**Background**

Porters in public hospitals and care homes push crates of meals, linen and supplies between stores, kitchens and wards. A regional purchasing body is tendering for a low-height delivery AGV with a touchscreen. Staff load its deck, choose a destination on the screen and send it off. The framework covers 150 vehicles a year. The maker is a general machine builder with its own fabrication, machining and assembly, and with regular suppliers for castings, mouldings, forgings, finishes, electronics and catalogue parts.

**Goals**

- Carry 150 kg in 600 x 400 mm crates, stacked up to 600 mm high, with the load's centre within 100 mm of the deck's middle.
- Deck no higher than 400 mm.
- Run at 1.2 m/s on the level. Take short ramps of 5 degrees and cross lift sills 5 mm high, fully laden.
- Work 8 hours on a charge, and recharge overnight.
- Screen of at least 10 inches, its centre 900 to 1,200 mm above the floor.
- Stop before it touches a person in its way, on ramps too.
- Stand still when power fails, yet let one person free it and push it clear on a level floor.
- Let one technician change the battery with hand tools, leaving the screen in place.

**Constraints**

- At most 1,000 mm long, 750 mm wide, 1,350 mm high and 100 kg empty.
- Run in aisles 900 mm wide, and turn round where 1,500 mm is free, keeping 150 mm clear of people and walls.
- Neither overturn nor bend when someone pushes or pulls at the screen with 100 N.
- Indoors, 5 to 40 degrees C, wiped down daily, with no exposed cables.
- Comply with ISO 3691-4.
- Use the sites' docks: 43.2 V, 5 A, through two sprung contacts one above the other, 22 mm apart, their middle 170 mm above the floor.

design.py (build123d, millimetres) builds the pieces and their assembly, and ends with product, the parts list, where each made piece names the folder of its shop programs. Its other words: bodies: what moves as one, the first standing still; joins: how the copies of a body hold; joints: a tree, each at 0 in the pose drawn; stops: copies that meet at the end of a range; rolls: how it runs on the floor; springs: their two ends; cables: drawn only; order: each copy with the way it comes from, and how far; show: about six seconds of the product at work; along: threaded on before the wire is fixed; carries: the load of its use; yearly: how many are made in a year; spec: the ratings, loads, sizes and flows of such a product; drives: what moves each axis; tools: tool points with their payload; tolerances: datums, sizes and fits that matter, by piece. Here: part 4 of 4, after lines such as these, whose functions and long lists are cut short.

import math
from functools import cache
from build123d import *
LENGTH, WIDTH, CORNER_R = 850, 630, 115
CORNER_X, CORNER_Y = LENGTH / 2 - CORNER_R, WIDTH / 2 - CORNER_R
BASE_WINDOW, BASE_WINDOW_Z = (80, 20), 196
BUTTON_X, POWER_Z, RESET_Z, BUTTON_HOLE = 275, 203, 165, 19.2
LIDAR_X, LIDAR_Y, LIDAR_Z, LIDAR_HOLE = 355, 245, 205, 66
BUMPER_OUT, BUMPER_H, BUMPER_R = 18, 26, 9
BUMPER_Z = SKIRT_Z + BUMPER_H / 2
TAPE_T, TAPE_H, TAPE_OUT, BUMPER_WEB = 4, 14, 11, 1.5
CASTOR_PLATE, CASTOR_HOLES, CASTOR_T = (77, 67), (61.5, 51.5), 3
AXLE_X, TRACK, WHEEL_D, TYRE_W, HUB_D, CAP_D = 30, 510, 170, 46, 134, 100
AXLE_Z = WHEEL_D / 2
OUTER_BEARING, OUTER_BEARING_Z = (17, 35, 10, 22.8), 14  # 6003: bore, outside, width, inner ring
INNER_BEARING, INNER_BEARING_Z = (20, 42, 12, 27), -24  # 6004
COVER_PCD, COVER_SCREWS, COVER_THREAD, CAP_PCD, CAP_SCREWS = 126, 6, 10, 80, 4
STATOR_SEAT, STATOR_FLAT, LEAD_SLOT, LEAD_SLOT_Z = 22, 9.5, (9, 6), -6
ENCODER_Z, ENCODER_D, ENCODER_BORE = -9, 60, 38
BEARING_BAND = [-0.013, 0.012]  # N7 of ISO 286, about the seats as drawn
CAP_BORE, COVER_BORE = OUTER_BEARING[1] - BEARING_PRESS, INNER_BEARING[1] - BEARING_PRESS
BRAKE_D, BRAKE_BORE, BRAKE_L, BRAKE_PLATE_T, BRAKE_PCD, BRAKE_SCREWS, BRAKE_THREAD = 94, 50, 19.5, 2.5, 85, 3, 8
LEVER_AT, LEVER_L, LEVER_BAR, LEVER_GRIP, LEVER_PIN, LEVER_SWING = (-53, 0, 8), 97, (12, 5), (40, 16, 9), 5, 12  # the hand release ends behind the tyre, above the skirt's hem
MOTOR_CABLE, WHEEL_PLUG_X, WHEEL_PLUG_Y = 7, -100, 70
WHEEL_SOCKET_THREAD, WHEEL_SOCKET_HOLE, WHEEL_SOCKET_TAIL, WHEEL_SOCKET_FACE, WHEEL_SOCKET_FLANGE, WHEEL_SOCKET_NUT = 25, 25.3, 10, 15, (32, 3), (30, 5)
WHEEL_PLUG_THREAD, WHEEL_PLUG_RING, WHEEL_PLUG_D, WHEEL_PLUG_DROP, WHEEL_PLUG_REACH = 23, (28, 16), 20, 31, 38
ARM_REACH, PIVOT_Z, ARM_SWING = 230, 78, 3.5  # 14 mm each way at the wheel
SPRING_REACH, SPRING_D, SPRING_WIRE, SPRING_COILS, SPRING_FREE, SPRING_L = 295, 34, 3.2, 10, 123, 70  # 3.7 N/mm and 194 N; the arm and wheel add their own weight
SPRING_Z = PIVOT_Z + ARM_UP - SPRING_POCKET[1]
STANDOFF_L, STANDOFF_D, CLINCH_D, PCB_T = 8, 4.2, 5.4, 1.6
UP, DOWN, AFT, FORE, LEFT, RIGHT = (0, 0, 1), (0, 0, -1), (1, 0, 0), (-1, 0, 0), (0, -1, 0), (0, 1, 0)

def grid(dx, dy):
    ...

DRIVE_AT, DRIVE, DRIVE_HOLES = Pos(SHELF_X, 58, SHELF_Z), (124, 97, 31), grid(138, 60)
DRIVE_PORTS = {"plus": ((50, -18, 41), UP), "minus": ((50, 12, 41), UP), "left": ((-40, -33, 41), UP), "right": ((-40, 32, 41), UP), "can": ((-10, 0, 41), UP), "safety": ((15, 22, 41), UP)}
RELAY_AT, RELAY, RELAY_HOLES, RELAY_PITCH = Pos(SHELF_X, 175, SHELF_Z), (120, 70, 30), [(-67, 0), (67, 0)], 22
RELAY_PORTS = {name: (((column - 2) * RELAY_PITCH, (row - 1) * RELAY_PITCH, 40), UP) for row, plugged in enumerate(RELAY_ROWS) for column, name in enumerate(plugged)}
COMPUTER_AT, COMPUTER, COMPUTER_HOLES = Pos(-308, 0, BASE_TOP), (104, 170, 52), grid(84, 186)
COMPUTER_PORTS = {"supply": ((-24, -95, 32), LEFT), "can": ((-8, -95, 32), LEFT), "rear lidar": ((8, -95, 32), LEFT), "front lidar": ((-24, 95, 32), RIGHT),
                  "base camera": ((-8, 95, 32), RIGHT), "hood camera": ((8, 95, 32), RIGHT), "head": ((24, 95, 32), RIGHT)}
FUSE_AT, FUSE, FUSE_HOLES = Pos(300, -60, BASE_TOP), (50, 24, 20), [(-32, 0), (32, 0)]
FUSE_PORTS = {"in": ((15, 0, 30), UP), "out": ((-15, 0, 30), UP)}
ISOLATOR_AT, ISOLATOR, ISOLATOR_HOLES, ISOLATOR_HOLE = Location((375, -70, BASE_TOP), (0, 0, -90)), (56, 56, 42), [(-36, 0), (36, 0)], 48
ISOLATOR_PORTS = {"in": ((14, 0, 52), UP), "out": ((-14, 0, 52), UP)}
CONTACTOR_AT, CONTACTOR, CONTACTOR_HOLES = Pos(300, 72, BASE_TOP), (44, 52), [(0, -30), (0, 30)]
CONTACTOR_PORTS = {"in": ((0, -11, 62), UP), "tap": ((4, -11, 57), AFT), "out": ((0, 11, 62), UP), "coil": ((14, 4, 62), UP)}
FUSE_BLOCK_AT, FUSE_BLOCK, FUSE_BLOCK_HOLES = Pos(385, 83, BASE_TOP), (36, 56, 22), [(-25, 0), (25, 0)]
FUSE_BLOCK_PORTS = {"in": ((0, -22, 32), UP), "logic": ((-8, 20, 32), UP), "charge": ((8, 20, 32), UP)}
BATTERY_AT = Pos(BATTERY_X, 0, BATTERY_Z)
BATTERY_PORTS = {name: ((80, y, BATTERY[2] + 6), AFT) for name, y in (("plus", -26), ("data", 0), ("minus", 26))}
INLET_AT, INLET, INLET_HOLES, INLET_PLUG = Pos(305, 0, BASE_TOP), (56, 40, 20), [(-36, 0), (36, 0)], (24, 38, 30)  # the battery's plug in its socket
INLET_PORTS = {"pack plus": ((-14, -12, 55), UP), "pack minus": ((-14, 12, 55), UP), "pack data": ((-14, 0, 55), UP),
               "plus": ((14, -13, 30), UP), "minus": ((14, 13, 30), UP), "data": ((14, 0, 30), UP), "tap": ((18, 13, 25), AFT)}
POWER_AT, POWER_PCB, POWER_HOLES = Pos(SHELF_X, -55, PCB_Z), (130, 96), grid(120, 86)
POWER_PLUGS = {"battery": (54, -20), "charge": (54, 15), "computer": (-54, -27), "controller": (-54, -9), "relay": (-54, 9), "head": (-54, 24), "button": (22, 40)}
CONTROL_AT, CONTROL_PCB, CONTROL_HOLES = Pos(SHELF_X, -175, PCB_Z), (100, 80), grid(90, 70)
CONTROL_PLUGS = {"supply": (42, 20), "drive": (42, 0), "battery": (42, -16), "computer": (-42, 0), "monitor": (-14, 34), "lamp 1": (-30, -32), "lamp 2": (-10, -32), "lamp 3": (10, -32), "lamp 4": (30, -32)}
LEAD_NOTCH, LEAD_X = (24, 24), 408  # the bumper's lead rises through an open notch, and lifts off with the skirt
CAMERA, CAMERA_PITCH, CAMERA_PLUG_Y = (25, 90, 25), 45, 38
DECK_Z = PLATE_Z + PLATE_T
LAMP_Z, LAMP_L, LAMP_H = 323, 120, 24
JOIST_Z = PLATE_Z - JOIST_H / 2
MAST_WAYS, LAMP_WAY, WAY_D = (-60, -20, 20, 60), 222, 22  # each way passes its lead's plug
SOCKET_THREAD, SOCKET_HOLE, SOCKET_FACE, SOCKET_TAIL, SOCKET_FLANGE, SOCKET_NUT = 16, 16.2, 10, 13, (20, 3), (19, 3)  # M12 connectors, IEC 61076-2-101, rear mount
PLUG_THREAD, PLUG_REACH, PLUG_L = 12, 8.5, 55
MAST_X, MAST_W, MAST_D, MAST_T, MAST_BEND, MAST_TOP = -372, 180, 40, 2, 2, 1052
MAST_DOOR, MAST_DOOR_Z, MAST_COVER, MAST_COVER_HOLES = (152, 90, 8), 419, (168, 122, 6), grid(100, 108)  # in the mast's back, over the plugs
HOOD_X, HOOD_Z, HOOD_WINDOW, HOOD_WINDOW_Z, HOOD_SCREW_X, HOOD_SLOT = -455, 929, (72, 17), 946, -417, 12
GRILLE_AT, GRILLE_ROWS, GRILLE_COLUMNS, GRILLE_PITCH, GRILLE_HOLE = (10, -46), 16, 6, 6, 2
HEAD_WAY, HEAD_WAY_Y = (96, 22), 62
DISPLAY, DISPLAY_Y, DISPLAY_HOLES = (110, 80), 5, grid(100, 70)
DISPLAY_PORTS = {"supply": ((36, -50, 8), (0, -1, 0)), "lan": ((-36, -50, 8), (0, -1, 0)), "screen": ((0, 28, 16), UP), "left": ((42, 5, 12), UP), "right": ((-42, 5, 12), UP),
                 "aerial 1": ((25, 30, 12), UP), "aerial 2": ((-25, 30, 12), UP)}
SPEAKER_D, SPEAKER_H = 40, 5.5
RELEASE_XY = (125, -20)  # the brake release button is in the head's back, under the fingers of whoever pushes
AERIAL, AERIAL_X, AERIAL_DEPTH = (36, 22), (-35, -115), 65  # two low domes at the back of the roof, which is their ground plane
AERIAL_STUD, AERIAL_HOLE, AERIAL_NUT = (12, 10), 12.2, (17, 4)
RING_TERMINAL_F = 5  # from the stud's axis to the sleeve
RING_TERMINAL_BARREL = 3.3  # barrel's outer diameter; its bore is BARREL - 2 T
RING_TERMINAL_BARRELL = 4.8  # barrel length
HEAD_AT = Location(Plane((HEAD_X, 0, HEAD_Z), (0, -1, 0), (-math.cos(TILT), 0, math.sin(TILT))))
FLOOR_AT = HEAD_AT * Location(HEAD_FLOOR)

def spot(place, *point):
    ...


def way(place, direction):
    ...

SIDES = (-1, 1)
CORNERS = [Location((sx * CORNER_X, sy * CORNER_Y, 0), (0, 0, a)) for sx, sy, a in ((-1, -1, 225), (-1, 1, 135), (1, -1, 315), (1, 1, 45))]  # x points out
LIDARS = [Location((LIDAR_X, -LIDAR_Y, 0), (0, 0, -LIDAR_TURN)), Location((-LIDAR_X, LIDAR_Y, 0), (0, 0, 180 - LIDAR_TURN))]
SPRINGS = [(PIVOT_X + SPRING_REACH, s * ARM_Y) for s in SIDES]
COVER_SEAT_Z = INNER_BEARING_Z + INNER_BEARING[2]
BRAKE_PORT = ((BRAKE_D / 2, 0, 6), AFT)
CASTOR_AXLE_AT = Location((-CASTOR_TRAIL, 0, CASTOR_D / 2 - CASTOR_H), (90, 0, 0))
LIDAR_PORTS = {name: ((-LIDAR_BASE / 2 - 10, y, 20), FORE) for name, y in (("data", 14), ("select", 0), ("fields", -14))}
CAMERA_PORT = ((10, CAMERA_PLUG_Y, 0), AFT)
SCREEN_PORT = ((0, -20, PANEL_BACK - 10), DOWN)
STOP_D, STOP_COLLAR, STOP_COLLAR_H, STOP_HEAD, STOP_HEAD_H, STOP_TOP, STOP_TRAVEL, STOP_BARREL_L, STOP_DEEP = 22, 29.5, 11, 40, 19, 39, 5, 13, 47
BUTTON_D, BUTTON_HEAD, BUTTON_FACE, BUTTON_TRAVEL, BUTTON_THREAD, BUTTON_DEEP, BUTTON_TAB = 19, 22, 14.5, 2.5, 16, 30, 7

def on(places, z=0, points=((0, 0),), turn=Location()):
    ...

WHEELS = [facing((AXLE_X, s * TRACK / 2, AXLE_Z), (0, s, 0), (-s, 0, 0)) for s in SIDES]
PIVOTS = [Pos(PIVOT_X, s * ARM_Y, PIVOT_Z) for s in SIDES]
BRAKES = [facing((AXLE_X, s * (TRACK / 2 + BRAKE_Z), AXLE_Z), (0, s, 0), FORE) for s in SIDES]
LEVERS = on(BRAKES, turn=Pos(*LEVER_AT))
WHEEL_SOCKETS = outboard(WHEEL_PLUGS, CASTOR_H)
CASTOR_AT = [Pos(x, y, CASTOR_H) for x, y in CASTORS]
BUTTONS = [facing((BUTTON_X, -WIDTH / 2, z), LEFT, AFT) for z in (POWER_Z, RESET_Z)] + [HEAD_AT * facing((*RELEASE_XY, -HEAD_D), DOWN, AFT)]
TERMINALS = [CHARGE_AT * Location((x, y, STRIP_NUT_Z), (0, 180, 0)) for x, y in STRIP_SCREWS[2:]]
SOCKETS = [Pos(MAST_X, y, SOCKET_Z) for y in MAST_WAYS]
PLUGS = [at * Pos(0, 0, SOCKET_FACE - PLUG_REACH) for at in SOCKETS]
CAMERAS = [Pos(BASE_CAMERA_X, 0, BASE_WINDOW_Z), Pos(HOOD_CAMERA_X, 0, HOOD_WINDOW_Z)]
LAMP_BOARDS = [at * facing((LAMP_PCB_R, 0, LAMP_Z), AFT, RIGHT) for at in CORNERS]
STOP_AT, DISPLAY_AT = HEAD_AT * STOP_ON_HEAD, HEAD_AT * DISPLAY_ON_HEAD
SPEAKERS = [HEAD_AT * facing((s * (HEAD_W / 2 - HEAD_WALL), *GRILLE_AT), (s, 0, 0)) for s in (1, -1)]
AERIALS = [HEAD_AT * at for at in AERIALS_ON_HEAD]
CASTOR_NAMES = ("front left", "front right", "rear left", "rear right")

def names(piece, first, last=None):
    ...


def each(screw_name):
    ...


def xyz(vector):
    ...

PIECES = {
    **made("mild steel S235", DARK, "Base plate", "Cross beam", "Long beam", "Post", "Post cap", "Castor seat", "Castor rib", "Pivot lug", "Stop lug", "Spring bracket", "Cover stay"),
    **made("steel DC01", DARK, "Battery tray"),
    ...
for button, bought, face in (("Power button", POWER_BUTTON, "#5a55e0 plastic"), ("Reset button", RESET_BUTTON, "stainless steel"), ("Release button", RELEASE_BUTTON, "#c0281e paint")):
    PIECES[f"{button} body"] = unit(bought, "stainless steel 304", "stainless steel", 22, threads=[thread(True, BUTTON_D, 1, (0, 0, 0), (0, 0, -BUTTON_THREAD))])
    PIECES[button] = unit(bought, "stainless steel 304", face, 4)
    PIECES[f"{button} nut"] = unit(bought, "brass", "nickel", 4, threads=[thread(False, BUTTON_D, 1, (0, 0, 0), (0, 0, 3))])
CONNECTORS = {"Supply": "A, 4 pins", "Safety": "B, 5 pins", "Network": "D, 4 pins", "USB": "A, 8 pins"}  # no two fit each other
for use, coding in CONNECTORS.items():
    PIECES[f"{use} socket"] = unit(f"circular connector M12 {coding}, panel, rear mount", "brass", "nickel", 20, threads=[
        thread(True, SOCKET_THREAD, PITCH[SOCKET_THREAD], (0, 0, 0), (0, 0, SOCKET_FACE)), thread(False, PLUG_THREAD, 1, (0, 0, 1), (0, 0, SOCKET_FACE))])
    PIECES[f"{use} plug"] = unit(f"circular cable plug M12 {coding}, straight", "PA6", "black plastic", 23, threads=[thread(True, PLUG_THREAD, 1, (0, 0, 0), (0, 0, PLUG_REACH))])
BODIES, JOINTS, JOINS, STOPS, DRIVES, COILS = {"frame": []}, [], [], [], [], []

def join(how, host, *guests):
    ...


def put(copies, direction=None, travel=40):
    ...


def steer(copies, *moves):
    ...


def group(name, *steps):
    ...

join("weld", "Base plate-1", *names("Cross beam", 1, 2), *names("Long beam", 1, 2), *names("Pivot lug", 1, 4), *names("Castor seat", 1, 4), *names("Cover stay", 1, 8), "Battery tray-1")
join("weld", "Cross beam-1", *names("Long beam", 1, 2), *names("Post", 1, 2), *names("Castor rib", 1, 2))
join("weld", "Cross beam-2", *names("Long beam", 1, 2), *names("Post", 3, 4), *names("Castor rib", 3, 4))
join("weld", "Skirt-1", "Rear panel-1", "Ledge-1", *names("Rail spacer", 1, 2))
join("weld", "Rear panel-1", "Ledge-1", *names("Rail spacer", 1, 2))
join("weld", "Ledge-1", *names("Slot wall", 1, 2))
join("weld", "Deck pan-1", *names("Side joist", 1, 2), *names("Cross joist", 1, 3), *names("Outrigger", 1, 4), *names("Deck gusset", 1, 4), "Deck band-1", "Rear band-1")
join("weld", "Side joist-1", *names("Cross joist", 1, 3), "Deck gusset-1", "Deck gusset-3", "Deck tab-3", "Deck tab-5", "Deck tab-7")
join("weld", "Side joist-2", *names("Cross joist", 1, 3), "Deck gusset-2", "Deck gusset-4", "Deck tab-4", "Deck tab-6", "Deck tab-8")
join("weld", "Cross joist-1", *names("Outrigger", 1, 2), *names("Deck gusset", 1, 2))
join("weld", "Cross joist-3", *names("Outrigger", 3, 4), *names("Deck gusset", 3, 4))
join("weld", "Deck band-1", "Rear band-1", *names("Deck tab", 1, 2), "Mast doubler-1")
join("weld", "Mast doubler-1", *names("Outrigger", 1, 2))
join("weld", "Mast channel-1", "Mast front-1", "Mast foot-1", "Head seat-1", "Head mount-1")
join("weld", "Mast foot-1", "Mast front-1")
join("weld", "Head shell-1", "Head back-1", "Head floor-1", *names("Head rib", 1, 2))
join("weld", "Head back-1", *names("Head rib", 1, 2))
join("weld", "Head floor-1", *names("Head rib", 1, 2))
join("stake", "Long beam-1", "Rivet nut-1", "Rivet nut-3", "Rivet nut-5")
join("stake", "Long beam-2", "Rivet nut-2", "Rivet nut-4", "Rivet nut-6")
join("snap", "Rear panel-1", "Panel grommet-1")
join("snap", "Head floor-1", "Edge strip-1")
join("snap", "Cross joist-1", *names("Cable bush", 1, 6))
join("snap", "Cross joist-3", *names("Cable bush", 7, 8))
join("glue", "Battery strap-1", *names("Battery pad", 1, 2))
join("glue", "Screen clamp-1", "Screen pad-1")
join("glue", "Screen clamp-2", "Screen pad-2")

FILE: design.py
join("glue", "Deck band-1", *names("Lamp lens", 1, 4))
join("glue", "Head shell-1", *names("Loudspeaker", 1, 2))
join("press", "Electronics tray-1", *names("Clinch nut", 1, 6), *names("Standoff", 1, 8))
join("press", "Rear panel-1", *names("Clinch nut", 7, 10))
join("press", "Hood camera bracket-1", *names("Clinch nut", 11, 12))
join("press", "Mast channel-1", *names("Clinch nut", 13, 16))
join("press", "Head mount-1", *names("Head pin", 1, 2))
join("press", "Head back-1", *names("Standoff", 9, 12))
join("press", "Head bezel-1", *names("Bezel insert", 1, 4), *names("Screen insert", 1, 4))  # knurled, and melted in with a hot tip


def castor_steps(k):
    """The castor, then its four bolts, each brought round the fork."""
    bolts = zip(names("Castor bolt", 4 * k - 3, 4 * k), grid(*CASTOR_HOLES))
    return [put([f"Castor {part}-{k}" for part in CASTOR_PARTS], DOWN), *[steer(bolt, (0, 0, -20), (0, math.copysign(25, y), 0), (0, 0, -80)) for bolt, (_, y) in bolts]]


CASTOR_PARTS = ("plate", "fork", "wheel", "tread")
ORDER = [
    put("Base plate-1"), put(names("Castor seat", 1, 4), UP), put(names("Cross beam", 1, 2), UP), put(names("Long beam", 1, 2), UP, 60),
    put(names("Castor rib", 1, 4), UP, 60), put(names("Pivot lug", 1, 4) + ["Battery tray-1"], DOWN),
    put(names("Post", 1, 4), UP, 120), put(names("Stop lug", 1, 2), UP, 180), put(names("Spring bracket", 1, 2), UP, 180), put(names("Post cap", 1, 4), UP), put(names("Cover stay", 1, 8), UP, 220),
    put(names("Rivet nut", 1, 6), UP), put(names("Wheel socket", 1, 2), DOWN), put(names("Wheel socket nut", 1, 2), UP),
    *[put([f"Travel stop-{k}", f"Stop stud-{k}"], DOWN, 120) for k in (1, 2)], put(names("Lock nut", 1, 2), UP, 170), *[step for k in range(1, 5) for step in castor_steps(k)],
    put(names("Guide rod", 1, 2), UP, 180), *[put(names(piece, 1, 2), DOWN, 180) for piece in ("Rod nut", "Preload nut", "Spring seat", "Suspension spring")],
]
for k, (side, s) in enumerate(zip(("left", "right"), SIDES), 1):
    out, inward = Vector(0, s, 0), Vector(0, -s, 0)
    arm, wheel = f"{side} arm", f"{side} wheel"
    one = lambda *pieces: [f"{piece}-{k}" for piece in pieces]
    share = lambda piece, count: names(piece, (k - 1) * count + 1, k * count)
    outer, inner = (2 * k - 1, 2 * k)[::-s]  # of the pairs on the pivot
    BODIES[arm] = [*one("Swing arm", "Axle clamp", "Axle", "Axle grommet", "Stator", "Encoder board", "Cap bearing inner ring", "Cover bearing inner ring", "Brake carrier", "Brake"),
                   *share("Pivot bush", 2), *share("Clamp screw", 2), *share("Brake screw", BRAKE_SCREWS)]
    BODIES[f"{side} lever"] = one("Brake lever")
    BODIES[wheel] = [*one("Wheel hub", "Hub cap", "Hub cover", "Tyre", "Magnet ring", "Encoder ring", "Shaft seal", "Cap bearing outer ring", "Cover bearing outer ring", "Brake disc"),
                     *share("Cap screw", CAP_SCREWS), *share("Cover screw", COVER_SCREWS)]
    JOINTS += [{"name": f"{side} suspension", "type": "hinge", "on": "frame", "moves": arm, "at": xyz(PIVOTS[k - 1].position), "axis": LEFT, "range": [-ARM_SWING, ARM_SWING],
                "holds_by": "load"},  # the floor sets it, against the spring
               {"name": wheel, "type": "hinge", "on": arm, "moves": wheel, "at": xyz(WHEELS[k - 1].position), "axis": LEFT},
               {"name": f"{side} hand release", "type": "hinge", "on": arm, "moves": f"{side} lever", "at": xyz(LEVERS[k - 1].position), "axis": xyz(way(LEVERS[k - 1], RIGHT)),
                "range": [0, LEVER_SWING], "holds_by": one("Brake", "Brake lever")}]
    STOPS += [{"joint": f"{side} suspension", "at": -ARM_SWING, "between": one("Swing arm", "Droop pad")},
              {"joint": f"{side} suspension", "at": ARM_SWING, "between": one("Swing arm", "Travel stop")}]
    COILS.append({"copy": f"Suspension spring-{k}", "from": [arm, [*SPRINGS[k - 1], SPRING_Z]], "to": ["frame", [*SPRINGS[k - 1], SPRING_Z + SPRING_L]]})
    DRIVES.append({"joint": wheel, "by": one("Stator", "Magnet ring"), "rated": 7, "peak": 18, "speed": 810, "brake": True})  # 1.2 m/s
    join("weld", f"Long beam-{k}", *one("Stop lug", "Spring bracket"))
    join("weld", f"Rail spacer-{k}", f"Bumper rail-{k}")
    join("snap", f"Bumper rail-{k}", "Bumper-1")
    join("press", f"Swing arm-{k}", *share("Pivot bush", 2))
    join("clamp", f"Axle-{k}", *one("Swing arm", "Axle clamp"))
    join("snap", f"Pivot pin-{k}", *share("Circlip", 2))
    join("press", f"Axle-{k}", *one("Stator", "Axle grommet"))
    join("press", f"Hub cap-{k}", f"Cap bearing outer ring-{k}")  # both outer rings take medium retaining compound, which holds them when the aluminium is warm
    join("press", f"Hub cover-{k}", *one("Cover bearing outer ring", "Shaft seal"))
    join("press", f"Wheel hub-{k}", f"Tyre-{k}")
    join("press", f"Guide rod-{k}", f"Droop pad-{k}")
    join("glue", f"Stator-{k}", f"Encoder board-{k}")
    join("glue", f"Hub cover-{k}", f"Encoder ring-{k}")
    join("glue", f"Wheel hub-{k}", f"Magnet ring-{k}")
    ORDER += [
        group(f"{side} swing arm", put(one("Swing arm")), put(f"Pivot bush-{outer}", out), put(f"Pivot bush-{inner}", inward)),
        put(f"@{side} swing arm", DOWN, 200), put(one("Pivot pin"), out, 180), steer(f"Circlip-{outer}", out * 10, (0, 0, -100)), steer(f"Circlip-{inner}", inward * 20, (0, 0, -100)),
        *[put(one(piece), DOWN, 80) for piece in ("Droop pad", "Droop washer", "Droop nut")],
        group(f"{side} cap", put(one("Hub cap")), put(one("Cap bearing inner ring", "Cap bearing outer ring"), inward)),
        group(f"{side} hub", put(one("Wheel hub")), put(one("Magnet ring"), inward, 60), put(one("Tyre"), out, 60), put(f"@{side} cap", out), put(share("Cap screw", CAP_SCREWS), out)),
        group(f"{side} cover", put(one("Hub cover")), put(one("Shaft seal"), out), put(one("Cover bearing inner ring", "Cover bearing outer ring"), out), put(one("Encoder ring"), out)),
        group(f"{side} brake", put(one("Brake carrier")), put(one("Brake", "Brake disc", "Brake lever"), out), put(share("Brake screw", BRAKE_SCREWS), inward)),
        group(f"{side} motor", put(one("Axle")), put(one("Stator"), out, 60), put(one("Encoder board"), inward, 110), put(f"@{side} hub", out, 80), put(f"@{side} cover", inward, 110),
              put(share("Cover screw", COVER_SCREWS), inward, 90), put(f"@{side} brake", inward, 90), put(one("Axle grommet"), inward)),
        put(f"@{side} motor", DOWN, 200), put(one("Axle clamp"), DOWN, 100), put(share("Clamp screw", 2), DOWN, 100),
        put(one("Wheel plug"), DOWN, 80),
    ]
for k, (name, at) in enumerate(zip(CASTOR_NAMES, CASTOR_AT), 1):
    join("weld", f"Post-{k}", f"Post cap-{k}")
    join("weld", f"Castor seat-{k}", f"Castor rib-{k}")
    BODIES[f"{name} fork"], BODIES[f"{name} castor"] = [f"Castor fork-{k}"], [f"Castor wheel-{k}", f"Castor tread-{k}"]
    JOINTS += [{"name": f"{name} swivel", "type": "hinge", "on": "frame", "moves": f"{name} fork", "at": xyz(at.position), "axis": UP},
               {"name": f"{name} castor", "type": "hinge", "on": f"{name} fork", "moves": f"{name} castor", "at": xyz((at * CASTOR_AXLE_AT).position), "axis": LEFT}]

for name, at, travel in (("stop", STOP_AT, STOP_TRAVEL), *[(name, at, BUTTON_TRAVEL) for name, at in zip(("power", "reset", "release"), BUTTONS)]):
    copy = f"{name.title()} button"
    BODIES[f"{name} button"] = [f"{copy}-1"]
    JOINTS.append({"name": f"{name} button", "type": "slide", "on": "frame", "moves": f"{name} button", "at": xyz(at.position), "axis": xyz(way(at, DOWN)), "range": [0, travel],
                   "holds_by": "hand" if name in ("reset", "release") else [f"{copy} body-1", f"{copy}-1"]})
BODIES["isolator knob"] = ["Isolator knob-1"]
JOINTS.append({"name": "isolator", "type": "hinge", "on": "frame", "moves": "isolator knob", "at": xyz(ISOLATOR_AT.position), "axis": UP, "range": [0, 90], "holds_by": ["Isolator-1", "Isolator knob-1"]})  # on and off

FRONT, ROOF = way(HEAD_AT, UP), way(FLOOR_AT, UP)  # out of the screen, and up from the head's floor
ORDER += [
    put("Lead cover-1", DOWN, 80), put(each("Lead cover screw"), DOWN),
    put(["Isolator-1", "Isolator knob-1"], UP, 240), put(["Contactor-1", "Precharge resistor-1"], UP, 220),
    put(["Navigation computer-1", "Main fuse-1", "Battery plug-1"], UP, 220), put("Fuse block-1", UP, 220), put(each("Box screw"), UP, 220),
    *[step for k in (1, 2) for step in (
        group(f"lidar {k}", put(f"Lidar bracket-{k}"), put(f"Lidar-{k}", UP), put(names("Lidar screw", 2 * k - 1, 2 * k), DOWN, 110)), put(f"@lidar {k}", UP, 220))],
    group("base camera", put("Base camera bracket-1"), put("Depth camera-1", FORE), put(names("Camera screw", 1, 2), AFT)), put("@base camera", FORE, 80), put(each("Bracket screw") + each("Camera bracket screw"), UP, 220),
    group("electronics", put("Electronics tray-1"), put(names("Clinch nut", 1, 6) + names("Standoff", 1, 8), DOWN, 90), put(["Servo drive-1", "Safety relay-1", "Power board-1", "Controller board-1"], UP),
          put(each("Drive screw") + names("Board screw", 1, 8), UP, 70)),
    put("@electronics", UP, 180), put(each("Tray screw"), UP, 180),
    group("skirt", put("Skirt-1"), put("Rear panel-1", AFT), *[put(f"{piece}-{k}", side, 330) for piece in ("Rail spacer", "Bumper rail") for k, side in ((1, LEFT), (2, RIGHT))],
          put("Ledge-1", UP), put("Slot wall-1", UP), put("Slot wall-2", UP, 60),
          put(names("Clinch nut", 7, 10), FORE), put("Panel grommet-1", AFT),
          {"put": ["Bumper-1", "Tape switch-1"], "in_place": "wound"},  # laid once round the skirt, with its lips pressed over the rail
          *[step for b in ("Power button", "Reset button") for step in (put([f"{b} body-1", f"{b}-1"], LEFT, 60), steer(f"{b} nut-1", (0, 45, 0), (-40, 0, 0), (0, 0, -160)))]),
    put("@skirt", UP, 250), put(each("Ledge screw"), UP, 70),
    group("hatch", put("Charging block-1"), put(names("Charging strip", 1, 2), AFT), put(each("Strip screw"), AFT),
          *[put(names(piece, 1, 4), FORE) for piece in ("Strip washer", "Wave washer")],
          *[put([f"Ring terminal-{k}", f"Terminal sleeve-{k}"], FORE) for k in (1, 2)], put(names("Strip nut", 1, 4), FORE), put("Service hatch-1", AFT), put(each("Block screw"), AFT)),
    put("@hatch", AFT, 60), put(each("Hatch screw"), AFT),
    *[group(f"lamp {k}", put(f"Lamp lens-{k}"), put(f"Lamp board-{k}", way(at, FORE)), put(names("Lamp screw", 2 * k - 1, 2 * k), way(at, FORE))) for k, at in enumerate(CORNERS, 1)],
    group("deck", put("Deck pan-1"), put(names("Side joist", 1, 2), UP), put(names("Cross joist", 1, 3), UP, 50), put(names("Outrigger", 1, 4), UP, 50), put(names("Deck gusset", 1, 4), UP, 50),
          put("Mast doubler-1", UP), put("Deck band-1", UP, 50), put("Rear band-1", AFT), put(names("Deck tab", 1, 8), UP),
          steer(names("Cable bush", 1, 6), (-25, 0, 0), (0, 0, 40)), steer(names("Cable bush", 7, 8), (25, 0, 0), (0, 0, 40)),
          *[steer(f"@lamp {k}", way(at, FORE) * 20, (0, 0, 50)) for k, at in enumerate(CORNERS, 1)]),
    put("@deck", UP), put(names("Deck washer", 1, 4), UP, 60), put(each("Deck bolt"), UP, 60),
    group("sockets", put("Socket plate-1"), put([f"{use} socket-1" for use in CONNECTORS], DOWN), put(names("Socket nut", 1, 4), UP)),
    put(names("Socket spacer", 1, 2), UP), put("@sockets", UP), put(each("Socket screw"), UP), put("Mast pad-1", UP),
    group("mast", put("Mast channel-1"), put("Mast front-1", FORE, 80), put("Head seat-1", ROOF, 60), put("Head mount-1", FRONT, 110), put("Mast foot-1", DOWN), put(names("Head pin", 1, 2), FRONT),
          *[steer(nut, (-8, 0, 0), (0, 0, -y / 2), (60, 0, 0)) for nut, (_, y) in zip(names("Clinch nut", 13, 16), MAST_COVER_HOLES)]),
    put("@mast", UP, 60), steer(each("Mast screw")[:2], (0, 0, 30), (-80, 0, 0)), put(each("Mast screw")[2:], UP),
    steer([f"{use} plug-1" for use in CONNECTORS], (0, 0, 15), (60, 0, 0)), put("Mast cover-1", AFT), put(each("Mast cover screw"), AFT),
    group("hood camera", put("Hood camera bracket-1"), put(names("Clinch nut", 11, 12), UP), put("Depth camera-2", FORE), put(names("Camera screw", 3, 4), AFT)), steer("@hood camera", (14, 0, 0), (0, 0, 90)), put(each("Hood screw"), DOWN),
    group("head", put("Head back-1"), put(names("Head rib", 1, 2), FRONT), put("Head floor-1", -ROOF), put("Head shell-1", -way(FLOOR_AT, RIGHT), 110),
          put(names("Standoff", 9, 12), -FRONT), put("Edge strip-1", -ROOF), put("Display computer-1", FRONT, 100), put(names("Board screw", 9, 12), FRONT, 100),
          *[steer(f"Loudspeaker-{k}", way(at, DOWN) * 15, FRONT * 80) for k, at in enumerate(SPEAKERS, 1)],
          put(names("Aerial", 1, 2), ROOF), steer(names("Aerial nut", 1, 2), -ROOF * 15, FRONT * 80),
          put(["Release button body-1", "Release button-1"], -FRONT, 60), put("Release button nut-1", FRONT, 100),
          put(["Stop button body-1", "Stop button-1"], ROOF), steer("Stop button nut-1", -ROOF * 20, FRONT * 80), steer("Stop button contacts-1", -ROOF * 5, FRONT * 80)),
    put("@head", FRONT, 110), put(each("Head screw"), FRONT, 110),
    *[group(f"screen clamp {k}", put(f"Screen clamp-{k}"), put(f"Screen pad-{k}", FRONT)) for k in (1, 2)],
    group("bezel", put("Head bezel-1"), put(names("Bezel insert", 1, 4) + names("Screen insert", 1, 4), -FRONT), put("Touchscreen-1", -FRONT),
          put("@screen clamp 1", -FRONT), put("@screen clamp 2", -FRONT), put(each("Screen screw"), -FRONT)),
    put("@bezel", FRONT, 110), put(each("Bezel screw"), -FRONT),
    put("Battery-1", UP, 300), group("strap", put("Battery strap-1"), put(names("Battery pad", 1, 2), DOWN, 150)), put("@strap", UP, 210), put(each("Strap screw"), UP, 210),
    steer("Deck plate-1", (0, 0, 10), (120, 0, 0), (0, 0, 40)), put(each("Deck screw"), UP),
]


def port(place, socket):
    return spot(place, *socket[0]), way(place, socket[1])


def pad(place, point):
    return spot(place, *point, PCB_T), way(place, UP)


def over(end, z):
    return Vector(end[0].X, end[0].Y, z)


def cable(d, colour, start, corners, end, bodies=()):
    """From one terminal to another round the corners, bent at three and a half diameters; bodies names what carries the first points."""
    line = [Vector(p) for p in (start[0], *corners, end[0])]
    runs = [(b - a).normalized() for a, b in zip(line, line[1:])]
    points = [(line[0], runs[0])]
    for corner, before, after in zip(line[1:], runs, runs[1:]):
        lead = 3.5 * d * math.tan(math.radians(before.get_angle(after)) / 2)
        points += [(corner - before * lead, before), (corner + after * lead, after)]
    points.append((line[-1], runs[-1]))
    return {"d": d, "finish": f"{colour} rubber", "through": [[bodies[k] if k < len(bodies) else "frame", xyz(p), xyz(to)] for k, (p, to) in enumerate(points)]}


def hop(d, colour, start, end, z):
    """Between two plugs that face up, at that height."""
    return cable(d, colour, start, [over(start, z), over(end, z)], end)


def down_mast(across, plug):
    """Out through the head's floor, so far from its middle, to stand over the plug."""
    return [spot(FLOOR_AT, across, HEAD_WAY_Y, 12), spot(FLOOR_AT, across, HEAD_WAY_Y, -10), over(plug, HOOD_Z - 25)]


def from_socket(socket):
    """Down from a socket in the mast, through the doubler, and back through its way in the first joist."""
    y, z = socket[0].Y, JOIST_Z - 8
    return [over(socket, z), (MAST_X + 35, y, z), (MAST_X + 65, y, JOIST_Z)]


def past_battery(x, y, z, end):
    """From x behind the posts forward along a lane beside the battery, which stays free to lift out, to stand over a plug."""
    return [(x, y, z), (end[0].X, y, z), over(end, z)]


battery, inlet, fuse, isolator, contactor, fuse_block, drive, relay, computer, display, rear_lidar, front_lidar = (
    {name: port(at, socket) for name, socket in sockets.items()} for at, sockets in (
        (BATTERY_AT, BATTERY_PORTS), (INLET_AT, INLET_PORTS), (FUSE_AT, FUSE_PORTS), (ISOLATOR_AT, ISOLATOR_PORTS), (CONTACTOR_AT, CONTACTOR_PORTS), (FUSE_BLOCK_AT, FUSE_BLOCK_PORTS),
        (DRIVE_AT, DRIVE_PORTS), (RELAY_AT, RELAY_PORTS), (COMPUTER_AT, COMPUTER_PORTS), (DISPLAY_AT, DISPLAY_PORTS), *[(at, LIDAR_PORTS) for at in on(LIDARS, LIDAR_Z)]))
power = {name: pad(POWER_AT, point) for name, point in POWER_PLUGS.items()}

control = {name: pad(CONTROL_AT, point) for name, point in CONTROL_PLUGS.items()}
pole = lambda end, s: (end[0] + Vector(0, 2 * s, 0), end[1])  # one pin of a plug, so many half pitches from its middle
ahead = lambda end, far: end[0] + end[1] * far
lower_strip, upper_strip = (port(at, ((RING_TERMINAL_F + RING_TERMINAL_BARRELL - 0.8, 0, RING_TERMINAL_BARREL / 2), AFT)) for at in TERMINALS)
supply_plug, safety_plug, network_plug, usb_plug = (port(at, ((0, 0, PLUG_L), UP)) for at in PLUGS)
supply_socket, safety_socket, network_socket, usb_socket = (port(at, ((0, 0, -SOCKET_TAIL), DOWN)) for at in SOCKETS)
power_tab, reset_tab, release_tab = (port(at, ((0, 0, -BUTTON_DEEP - BUTTON_TAB), DOWN)) for at in BUTTONS)
base_camera, hood_camera = (port(at, CAMERA_PORT) for at in CAMERAS)
stop, stop_spare = (port(STOP_AT, ((5, y, -STOP_DEEP), DOWN)) for y in (0, -12))
HEAD_SUPPLY_Y, STOP_Y, LAN_Y, HOOD_CAMERA_Y = MAST_WAYS

# Rails
#   38.4 V, 40 A: battery, its plug, main fuse, isolator, contactor, servo drive (6 mm2); the drive gives each stator 7 A rated and 18 A peak
#     The resistor across the contactor keeps the drive's capacitors charged, so that the contacts close on under 2 V
#   38.4 V, 5 A: from the contactor's inlet to the fuse block (6 mm2), its 5 A fuse, power board (1.5 mm2), its soft-start switch; then the navigation computer, two converters and the relay's brake outputs
#     The power button carries only that switch's gate current, 1 mA. The controller reads the button, and holds the switch on until both computers have shut down
#   43.2 V, 5 A: charging strips, the power board's diode, the fuse block's 7.5 A fuse, battery (1.5 mm2)
#   12 V, 3 A: first converter; controller board with the four lamps, the power button's lamp, safety relay, and through it the contactor's coil, the drive's logic and both lidars
#   12 V, 3 A: second converter; display computer, which feeds the touchscreen, loudspeakers and aerials
#   5 V from the navigation computer: depth cameras, each on its data cable
# Signals
#   Stators, Hall sensors and encoders: one cable through each axle to the wheel's plug, and from its socket to the servo drive's left or right channel
#   Safety relay, in: stop button (two channels), tape switch, both lidars' field outputs, reset button, release button (the fifth core of the stop button's cable),
#     the contactor's mirror contact (in the coil's cable), each brake lever's switch (in the brake's lead), each wheel's encoder and Hall signals (a speed lead from its socket),
#     and the controller's watchdog and dock request (switched to 12 V on its board)
#   Safety relay, out: the drive's two torque-off channels, the contactor's coil, each brake on its own lead (20 W to free it, then 5 W), each lidar's field set (a select lead),
#     and a status contact, which the controller reads through an optocoupler
#   The relay compares each wheel's encoder with its Hall signals, picks the field set from the two speeds, and stops the robot above the set's speed.
#     Fields beyond the bumper, for 1.2 m/s2 and 0.15 s: forward 0.9 m to 1.2 m/s, 0.5 m to 0.8 m/s, 0.2 m to 0.3 m/s; backward 0.2 m to 0.3 m/s; turning 0.15 m round the swept circle
#     Docking, on the controller's request and only to 0.05 m/s: the field toward dock or station is muted, and the bumper stops the robot in 3 mm of its 5.5 mm hollow
#   At a stop the drive brakes and the brakes close, then torque and contactor go off; a welded contactor bars the reset. Without power the brakes' springs hold both wheels
#   The reset button frees no brake. With the stop button pressed, the release button on the head frees them while it is held, up to 0.8 m/s
#   Without power each brake's lever frees it by hand; while a lever is out, the relay keeps the drives off. There is no fan
#   CAN: navigation computer, controller board, servo drive, the battery's charge gauge (through its plug); both terminators are on the controller board, and the others have theirs off
#   Ethernet: navigation computer, lidars, display computer
#   The mast's four cables part at the M12 connectors behind its cover. No two of the power board's seven plugs are alike
# The harness is tied to the posts, joists and tray, with a loop of slack at the battery, hatch, mast foot and bezel; ties and loops are left out
CABLES = [
    *[cable(d, colour, battery[name], [ahead(battery[name], 45), (235, inlet[f"pack {name}"][0].Y, 198), over(inlet[f"pack {name}"], 198)], inlet[f"pack {name}"])
      for d, name, colour in ((6, "plus", "red"), (6, "minus", "black"), (4, "data", "violet"))],
    hop(6, "red", inlet["plus"], fuse["in"], 158),
    hop(6, "red", fuse["out"], isolator["in"], 180),
    hop(6, "red", isolator["out"], contactor["in"], 195),
    cable(6, "red", contactor["out"], [over(contactor["out"], 245), *past_battery(300, 170, 245, drive["plus"])], drive["plus"]),
    cable(6, "black", inlet["minus"], [over(inlet["minus"], 235), (319, 170, 235), (-20, 170, 235), over(drive["minus"], 235)], drive["minus"]),
    cable(6, "red", contactor["tap"], [over(fuse_block["in"], 161)], fuse_block["in"]),
    *[cable(3, "red", fuse_block[name], [over(fuse_block[name], z), (x, 70, z), *past_battery(x, y, z, pole(power["battery"], s))], pole(power["battery"], s))
      for name, s, x, y, z in (("logic", -2, 355, -190, 220), ("charge", 2, 345, -175, 230))],
    cable(3, "black", inlet["tap"], [(345, 13, 129), (345, 13, 225), *past_battery(345, -170, 225, power["battery"])], power["battery"]),
    *[cable(3, colour, strip, [(strip[0].X, -12, strip[0].Z), (385, -30, strip[0].Z), (x, -30, strip[0].Z), (x, -30, z), (x, y, z), (-30, y, z), (-30, -40, z), over(pole(power["charge"], s), z)], pole(power["charge"], s))
      for colour, strip, s, x, y, z in (("red", upper_strip, -1, 335, -165, 220), ("black", lower_strip, 1, 325, -165, 225))],
    *[cable(1.8, colour, (computer["supply"][0] + Vector(0, 0, s), LEFT), [(-332, -120 + s, 136 + s), (-332, -120 + s, 180 + s), (-260, -82 + s, 180 + s), over(pole(power["computer"], s / 2), 180 + s)],
            pole(power["computer"], s / 2)) for colour, s in (("red", -1.5), ("black", 1.5))],
    cable(4, "violet", computer["can"], [(-316, -165, 136), (-316, -165, 185), over(control["computer"], 185)], control["computer"]),
    hop(4, "violet", control["drive"], drive["can"], 205),
    cable(4, "violet", inlet["data"], [over(inlet["data"], 200), (285, -40, 200), (285, -195, 200), (0, -195, 200), over(control["battery"], 200)], control["battery"]),
    hop(5, "black", control["supply"], power["controller"], 195),
    hop(4, "black", relay["supply"], power["relay"], 230),
    hop(4, "yellow", relay["drive"], drive["safety"], 235),
    hop(4, "grey", relay["monitor"], control["monitor"], 205),
    cable(4, "yellow", contactor["coil"], [over(contactor["coil"], 210), (330, 210, 210), (0, 210, 210), over(relay["coil"], 210)], relay["coil"]),
    cable(4, "grey", power_tab, [(BUTTON_X, -255, POWER_Z), (180, -255, POWER_Z), *past_battery(140, -180, 230, power["button"])], power["button"]),
    cable(4, "grey", reset_tab, [(BUTTON_X, -245, RESET_Z), (170, -245, RESET_Z), (140, -210, 195), (-30, -210, 195), (-30, -210, 285), over(relay["reset"], 285)], relay["reset"]),
    cable(3, "yellow", (Vector(LENGTH / 2 + TAPE_OUT, 0, BUMPER_Z), FORE),
          [(LEAD_X, 0, BUMPER_Z), (LEAD_X, 0, 125), (385, 0, 125), (385, 0, 225), (355, 0, 225), (355, 165, 225), (0, 165, 225), over(relay["edge"], 225)], relay["edge"]),
    cable(5, "blue", front_lidar["data"], [ahead(front_lidar["data"], 20), (-332, 140, 225), (-332, 140, 136)], computer["front lidar"]),
    cable(5, "blue", rear_lidar["data"], [ahead(rear_lidar["data"], 17), (200, -185, 235), (-300, -185, 235), (-300, -140, 225), (-300, -140, 136)], computer["rear lidar"]),
    *[cable(4, "yellow", front_lidar[plug], [ahead(front_lidar[plug], 25), (-200, y, z), over(relay[name], z)], relay[name])
      for plug, name, y, z in (("fields", "front lidar", 195, 220), ("select", "front select", 215, 205))],
    *[cable(4, "yellow", rear_lidar[plug], [ahead(rear_lidar[plug], 17), (200, y, low), (x, y, low), (x, -140, high), over(relay[name], high)], relay[name])
      for plug, name, x, y, low, high in (("fields", "rear lidar", -100, -195, 245, 290), ("select", "rear select", -115, -195, 235, 280))],
    cable(4, "black", base_camera, [(-316, CAMERA_PLUG_Y, BASE_WINDOW_Z), (-316, 120, BASE_WINDOW_Z), (-316, 120, 136)], computer["base camera"]),
    cable(4, "black", hood_camera, [(MAST_X, CAMERA_PLUG_Y, HOOD_WINDOW_Z), (MAST_X, CAMERA_PLUG_Y, HOOD_Z - 25), over(usb_plug, HOOD_Z - 100)], usb_plug),
    cable(4, "black", usb_socket, [*from_socket(usb_socket), (-240, HOOD_CAMERA_Y, JOIST_Z), (-240, HOOD_CAMERA_Y, 205), (-300, 130, 205), (-300, 130, 136)], computer["hood camera"]),
    cable(5, "blue", display["lan"], [ahead(display["lan"], 12), *down_mast(-32, network_plug)], network_plug),
    cable(5, "blue", network_socket, [*from_socket(network_socket), (-228, LAN_Y, JOIST_Z), (-228, LAN_Y, 185), (-284, 122, 185), (-284, 122, 136)], computer["head"]),
    cable(5, "black", display["supply"], [ahead(display["supply"], 12), *down_mast(36, supply_plug)], supply_plug),
    cable(5, "black", supply_socket, [*from_socket(supply_socket), (-215, HEAD_SUPPLY_Y, JOIST_Z), over(power["head"], JOIST_Z)], power["head"]),
    cable(5, "yellow", stop, [ahead(stop, 55), spot(HEAD_AT, -STOP_Y, -5, -53), spot(HEAD_AT, -STOP_Y, -42, -58), *down_mast(-STOP_Y, safety_plug)], safety_plug),
    cable(3, "yellow", release_tab, [ahead(release_tab, 14), spot(HEAD_AT, RELEASE_XY[0], -2, -38), ahead(stop_spare, 30)], stop_spare),
    cable(5, "yellow", safety_socket, [*from_socket(safety_socket), (-200, STOP_Y, JOIST_Z), over(relay["stop"], JOIST_Z)], relay["stop"]),
    cable(3, "black", display["screen"], [spot(HEAD_AT, 0, 33, -40), spot(HEAD_AT, 0, -20, -40)], port(HEAD_AT, SCREEN_PORT)),
]
RISER_X = 3  # the leads from the wheels' sockets rise between the electronics tray and the battery
RISER_TOPS = {"left": (245, 205, 240), "right": (265, 260, 225)}  # of the motor, brake and speed leads
for k, (side, s) in enumerate(zip(("left", "right"), SIDES)):
    arm, at, socket = f"{side} arm", WHEELS[k], WHEEL_SOCKETS[k]
    core = lambda x, y: port(at, ((x, y, COVER_SEAT_Z), DOWN))  # where the motor's cable parts into its cores
    gland = lambda z: port(socket, ((0, WHEEL_PLUG_REACH, z - WHEEL_PLUG_DROP), RIGHT))
    tail = lambda y: port(socket, ((0, y, WHEEL_SOCKET_TAIL), UP))
    brake, motor_gland, brake_gland, aerial = port(BRAKES[k], BRAKE_PORT), gland(2), gland(-5), port(AERIALS[k], ((0, 0, -AERIAL_STUD[1]), DOWN))
    low = brake_gland[0].Z - 4
    CABLES += [
        cable(MOTOR_CABLE, "black", core(0, 0), [(AXLE_X, s * 131, AXLE_Z), ahead(motor_gland, 27)], motor_gland, bodies=[arm] * 3),
        cable(3, "black", brake, [ahead(brake, 14), (brake[0].X - 14, brake[0].Y, low), (brake[0].X - 14, s * 150, low), (WHEEL_PLUG_X, s * 150, low), ahead(brake_gland, 12)], brake_gland, bodies=[arm] * 5),
        *[cable(d, colour, tail(y), [over(tail(y), 135), (RISER_X, tail(y)[0].Y + s * 2 * y, 135), (RISER_X, tail(y)[0].Y + s * 2 * y, z), over(end, z)], end)
          for (d, colour, y, end), z in zip(((MOTOR_CABLE, "black", 0, drive[side]), (3, "black", 7, relay[f"{side} brake"]), (3, "yellow", -7, relay[f"{side} speed"])), RISER_TOPS[side])],
        *[cable(1.5, colour, core(x, -1), [spot(at, x, -1, LEAD_SLOT_Z), spot(at, x, 17, LEAD_SLOT_Z)], port(at, ((x, 17, 0), DOWN)), bodies=[arm] * 6)
          for colour, x in (("yellow", -1.8), ("green", 0), ("blue", 1.8))],
        cable(1, "grey", core(0, 2), [spot(at, 0, 2, ENCODER_Z + PCB_T / 2)], port(at, ((0, ENCODER_BORE / 2, ENCODER_Z + PCB_T / 2), LEFT)), bodies=[arm] * 4),
        cable(2, "black", display[side], [spot(HEAD_AT, -s * 42, GRILLE_AT[0], GRILLE_AT[1] + 17), spot(HEAD_AT, -s * 130, GRILLE_AT[0], GRILLE_AT[1] + 17), spot(HEAD_AT, -s * 142, *GRILLE_AT)],
              port(SPEAKERS[k], ((0, 0, -SPEAKER_H), DOWN))),
        cable(2, "grey", display[f"aerial {k + 1}"], [ahead(display[f"aerial {k + 1}"], 18 - 4 * s), spot(HEAD_AT, AERIAL_X[k], DISPLAY_Y + 30, -51 - 4 * s), ahead(aerial, 20)], aerial),
    ]
LAMP_LEVELS = (255, 280, 295, 275)
for k, (board, corner, z) in enumerate(zip(LAMP_BOARDS, CORNERS, LAMP_LEVELS), 1):
    sx, sy = (math.copysign(1, v) for v in (corner.position.X, corner.position.Y))
    plug, lane = control[f"lamp {k}"], sy * 200
    run = [(sx * (CORNER_X + LAMP_WAY - CORNER_Y), sy * LAMP_WAY, LAMP_Z), (sx * 252, sy * LAMP_WAY, LAMP_Z), (sx * 192, lane, LAMP_Z), (sx * 192, lane, z), (plug[0].X + 45 * sx, lane, z), over(plug, z)]
    for colour, s in (("red", 1), ("black", -1)):
        beside = Vector(-0.9, 0.9 * sx * sy, 1) * s
        CABLES.append(cable(2, colour, port(board, ((0, s, 0), DOWN)), [Vector(p) + beside for p in run], (plug[0] + Vector(beside.X, beside.Y), plug[1])))

product = {
    "name": "Low platform delivery AGV with touchscreen mast",
    "yearly": 150,
    "pieces": PIECES,
    "bodies": BODIES,
    "joins": JOINS,
    "joints": JOINTS,
    "stops": STOPS,
    "springs": COILS,
    "drives": DRIVES,
    "rolls": {"along": FORE, "wheels": [[f"{side} wheel", f"Tyre-{k}"] for k, side in enumerate(("left", "right"), 1)] + [[f"{name} castor", f"Castor tread-{k}"] for k, name in enumerate(CASTOR_NAMES, 1)]},
    "tools": [{"on": "Deck plate-1", "at": [0, 0, DECK_Z], "payload_kg": 150}],
    "carries": [{"on": ["Deck plate-1"], "newtons": 1500}],
    "tolerances": {piece: {"features": [{"at": [bore / 2, 0, z + bearing[2] / 2], "size": BEARING_BAND, "ra": 0.8}]}
                   for piece, bore, bearing, z in (("Hub cap", CAP_BORE, OUTER_BEARING, OUTER_BEARING_Z), ("Hub cover", COVER_BORE, INNER_BEARING, INNER_BEARING_Z))},
    "cables": CABLES,
    "order": ORDER,
    "show": [
        {"move": {"power button": BUTTON_TRAVEL}, "light": True, "seconds": 0.4},
        {"move": {"roll": -400}, "seconds": 1.2},
        {"move": {"roll": -300, **{f"{name} swivel": 180 for name in CASTOR_NAMES}}, "seconds": 0.8},
        {"move": {"roll": 600}, "seconds": 2.6},
        {"move": {"stop button": STOP_TRAVEL}, "seconds": 0.4},
    ],
    "spec": {"size": [LENGTH + 2 * BUMPER_OUT + 22, WIDTH + 2 * BUMPER_OUT, 1200], "grams": 98000, "volts": 38.4, "watts": 120, "run_hours": 8},
}
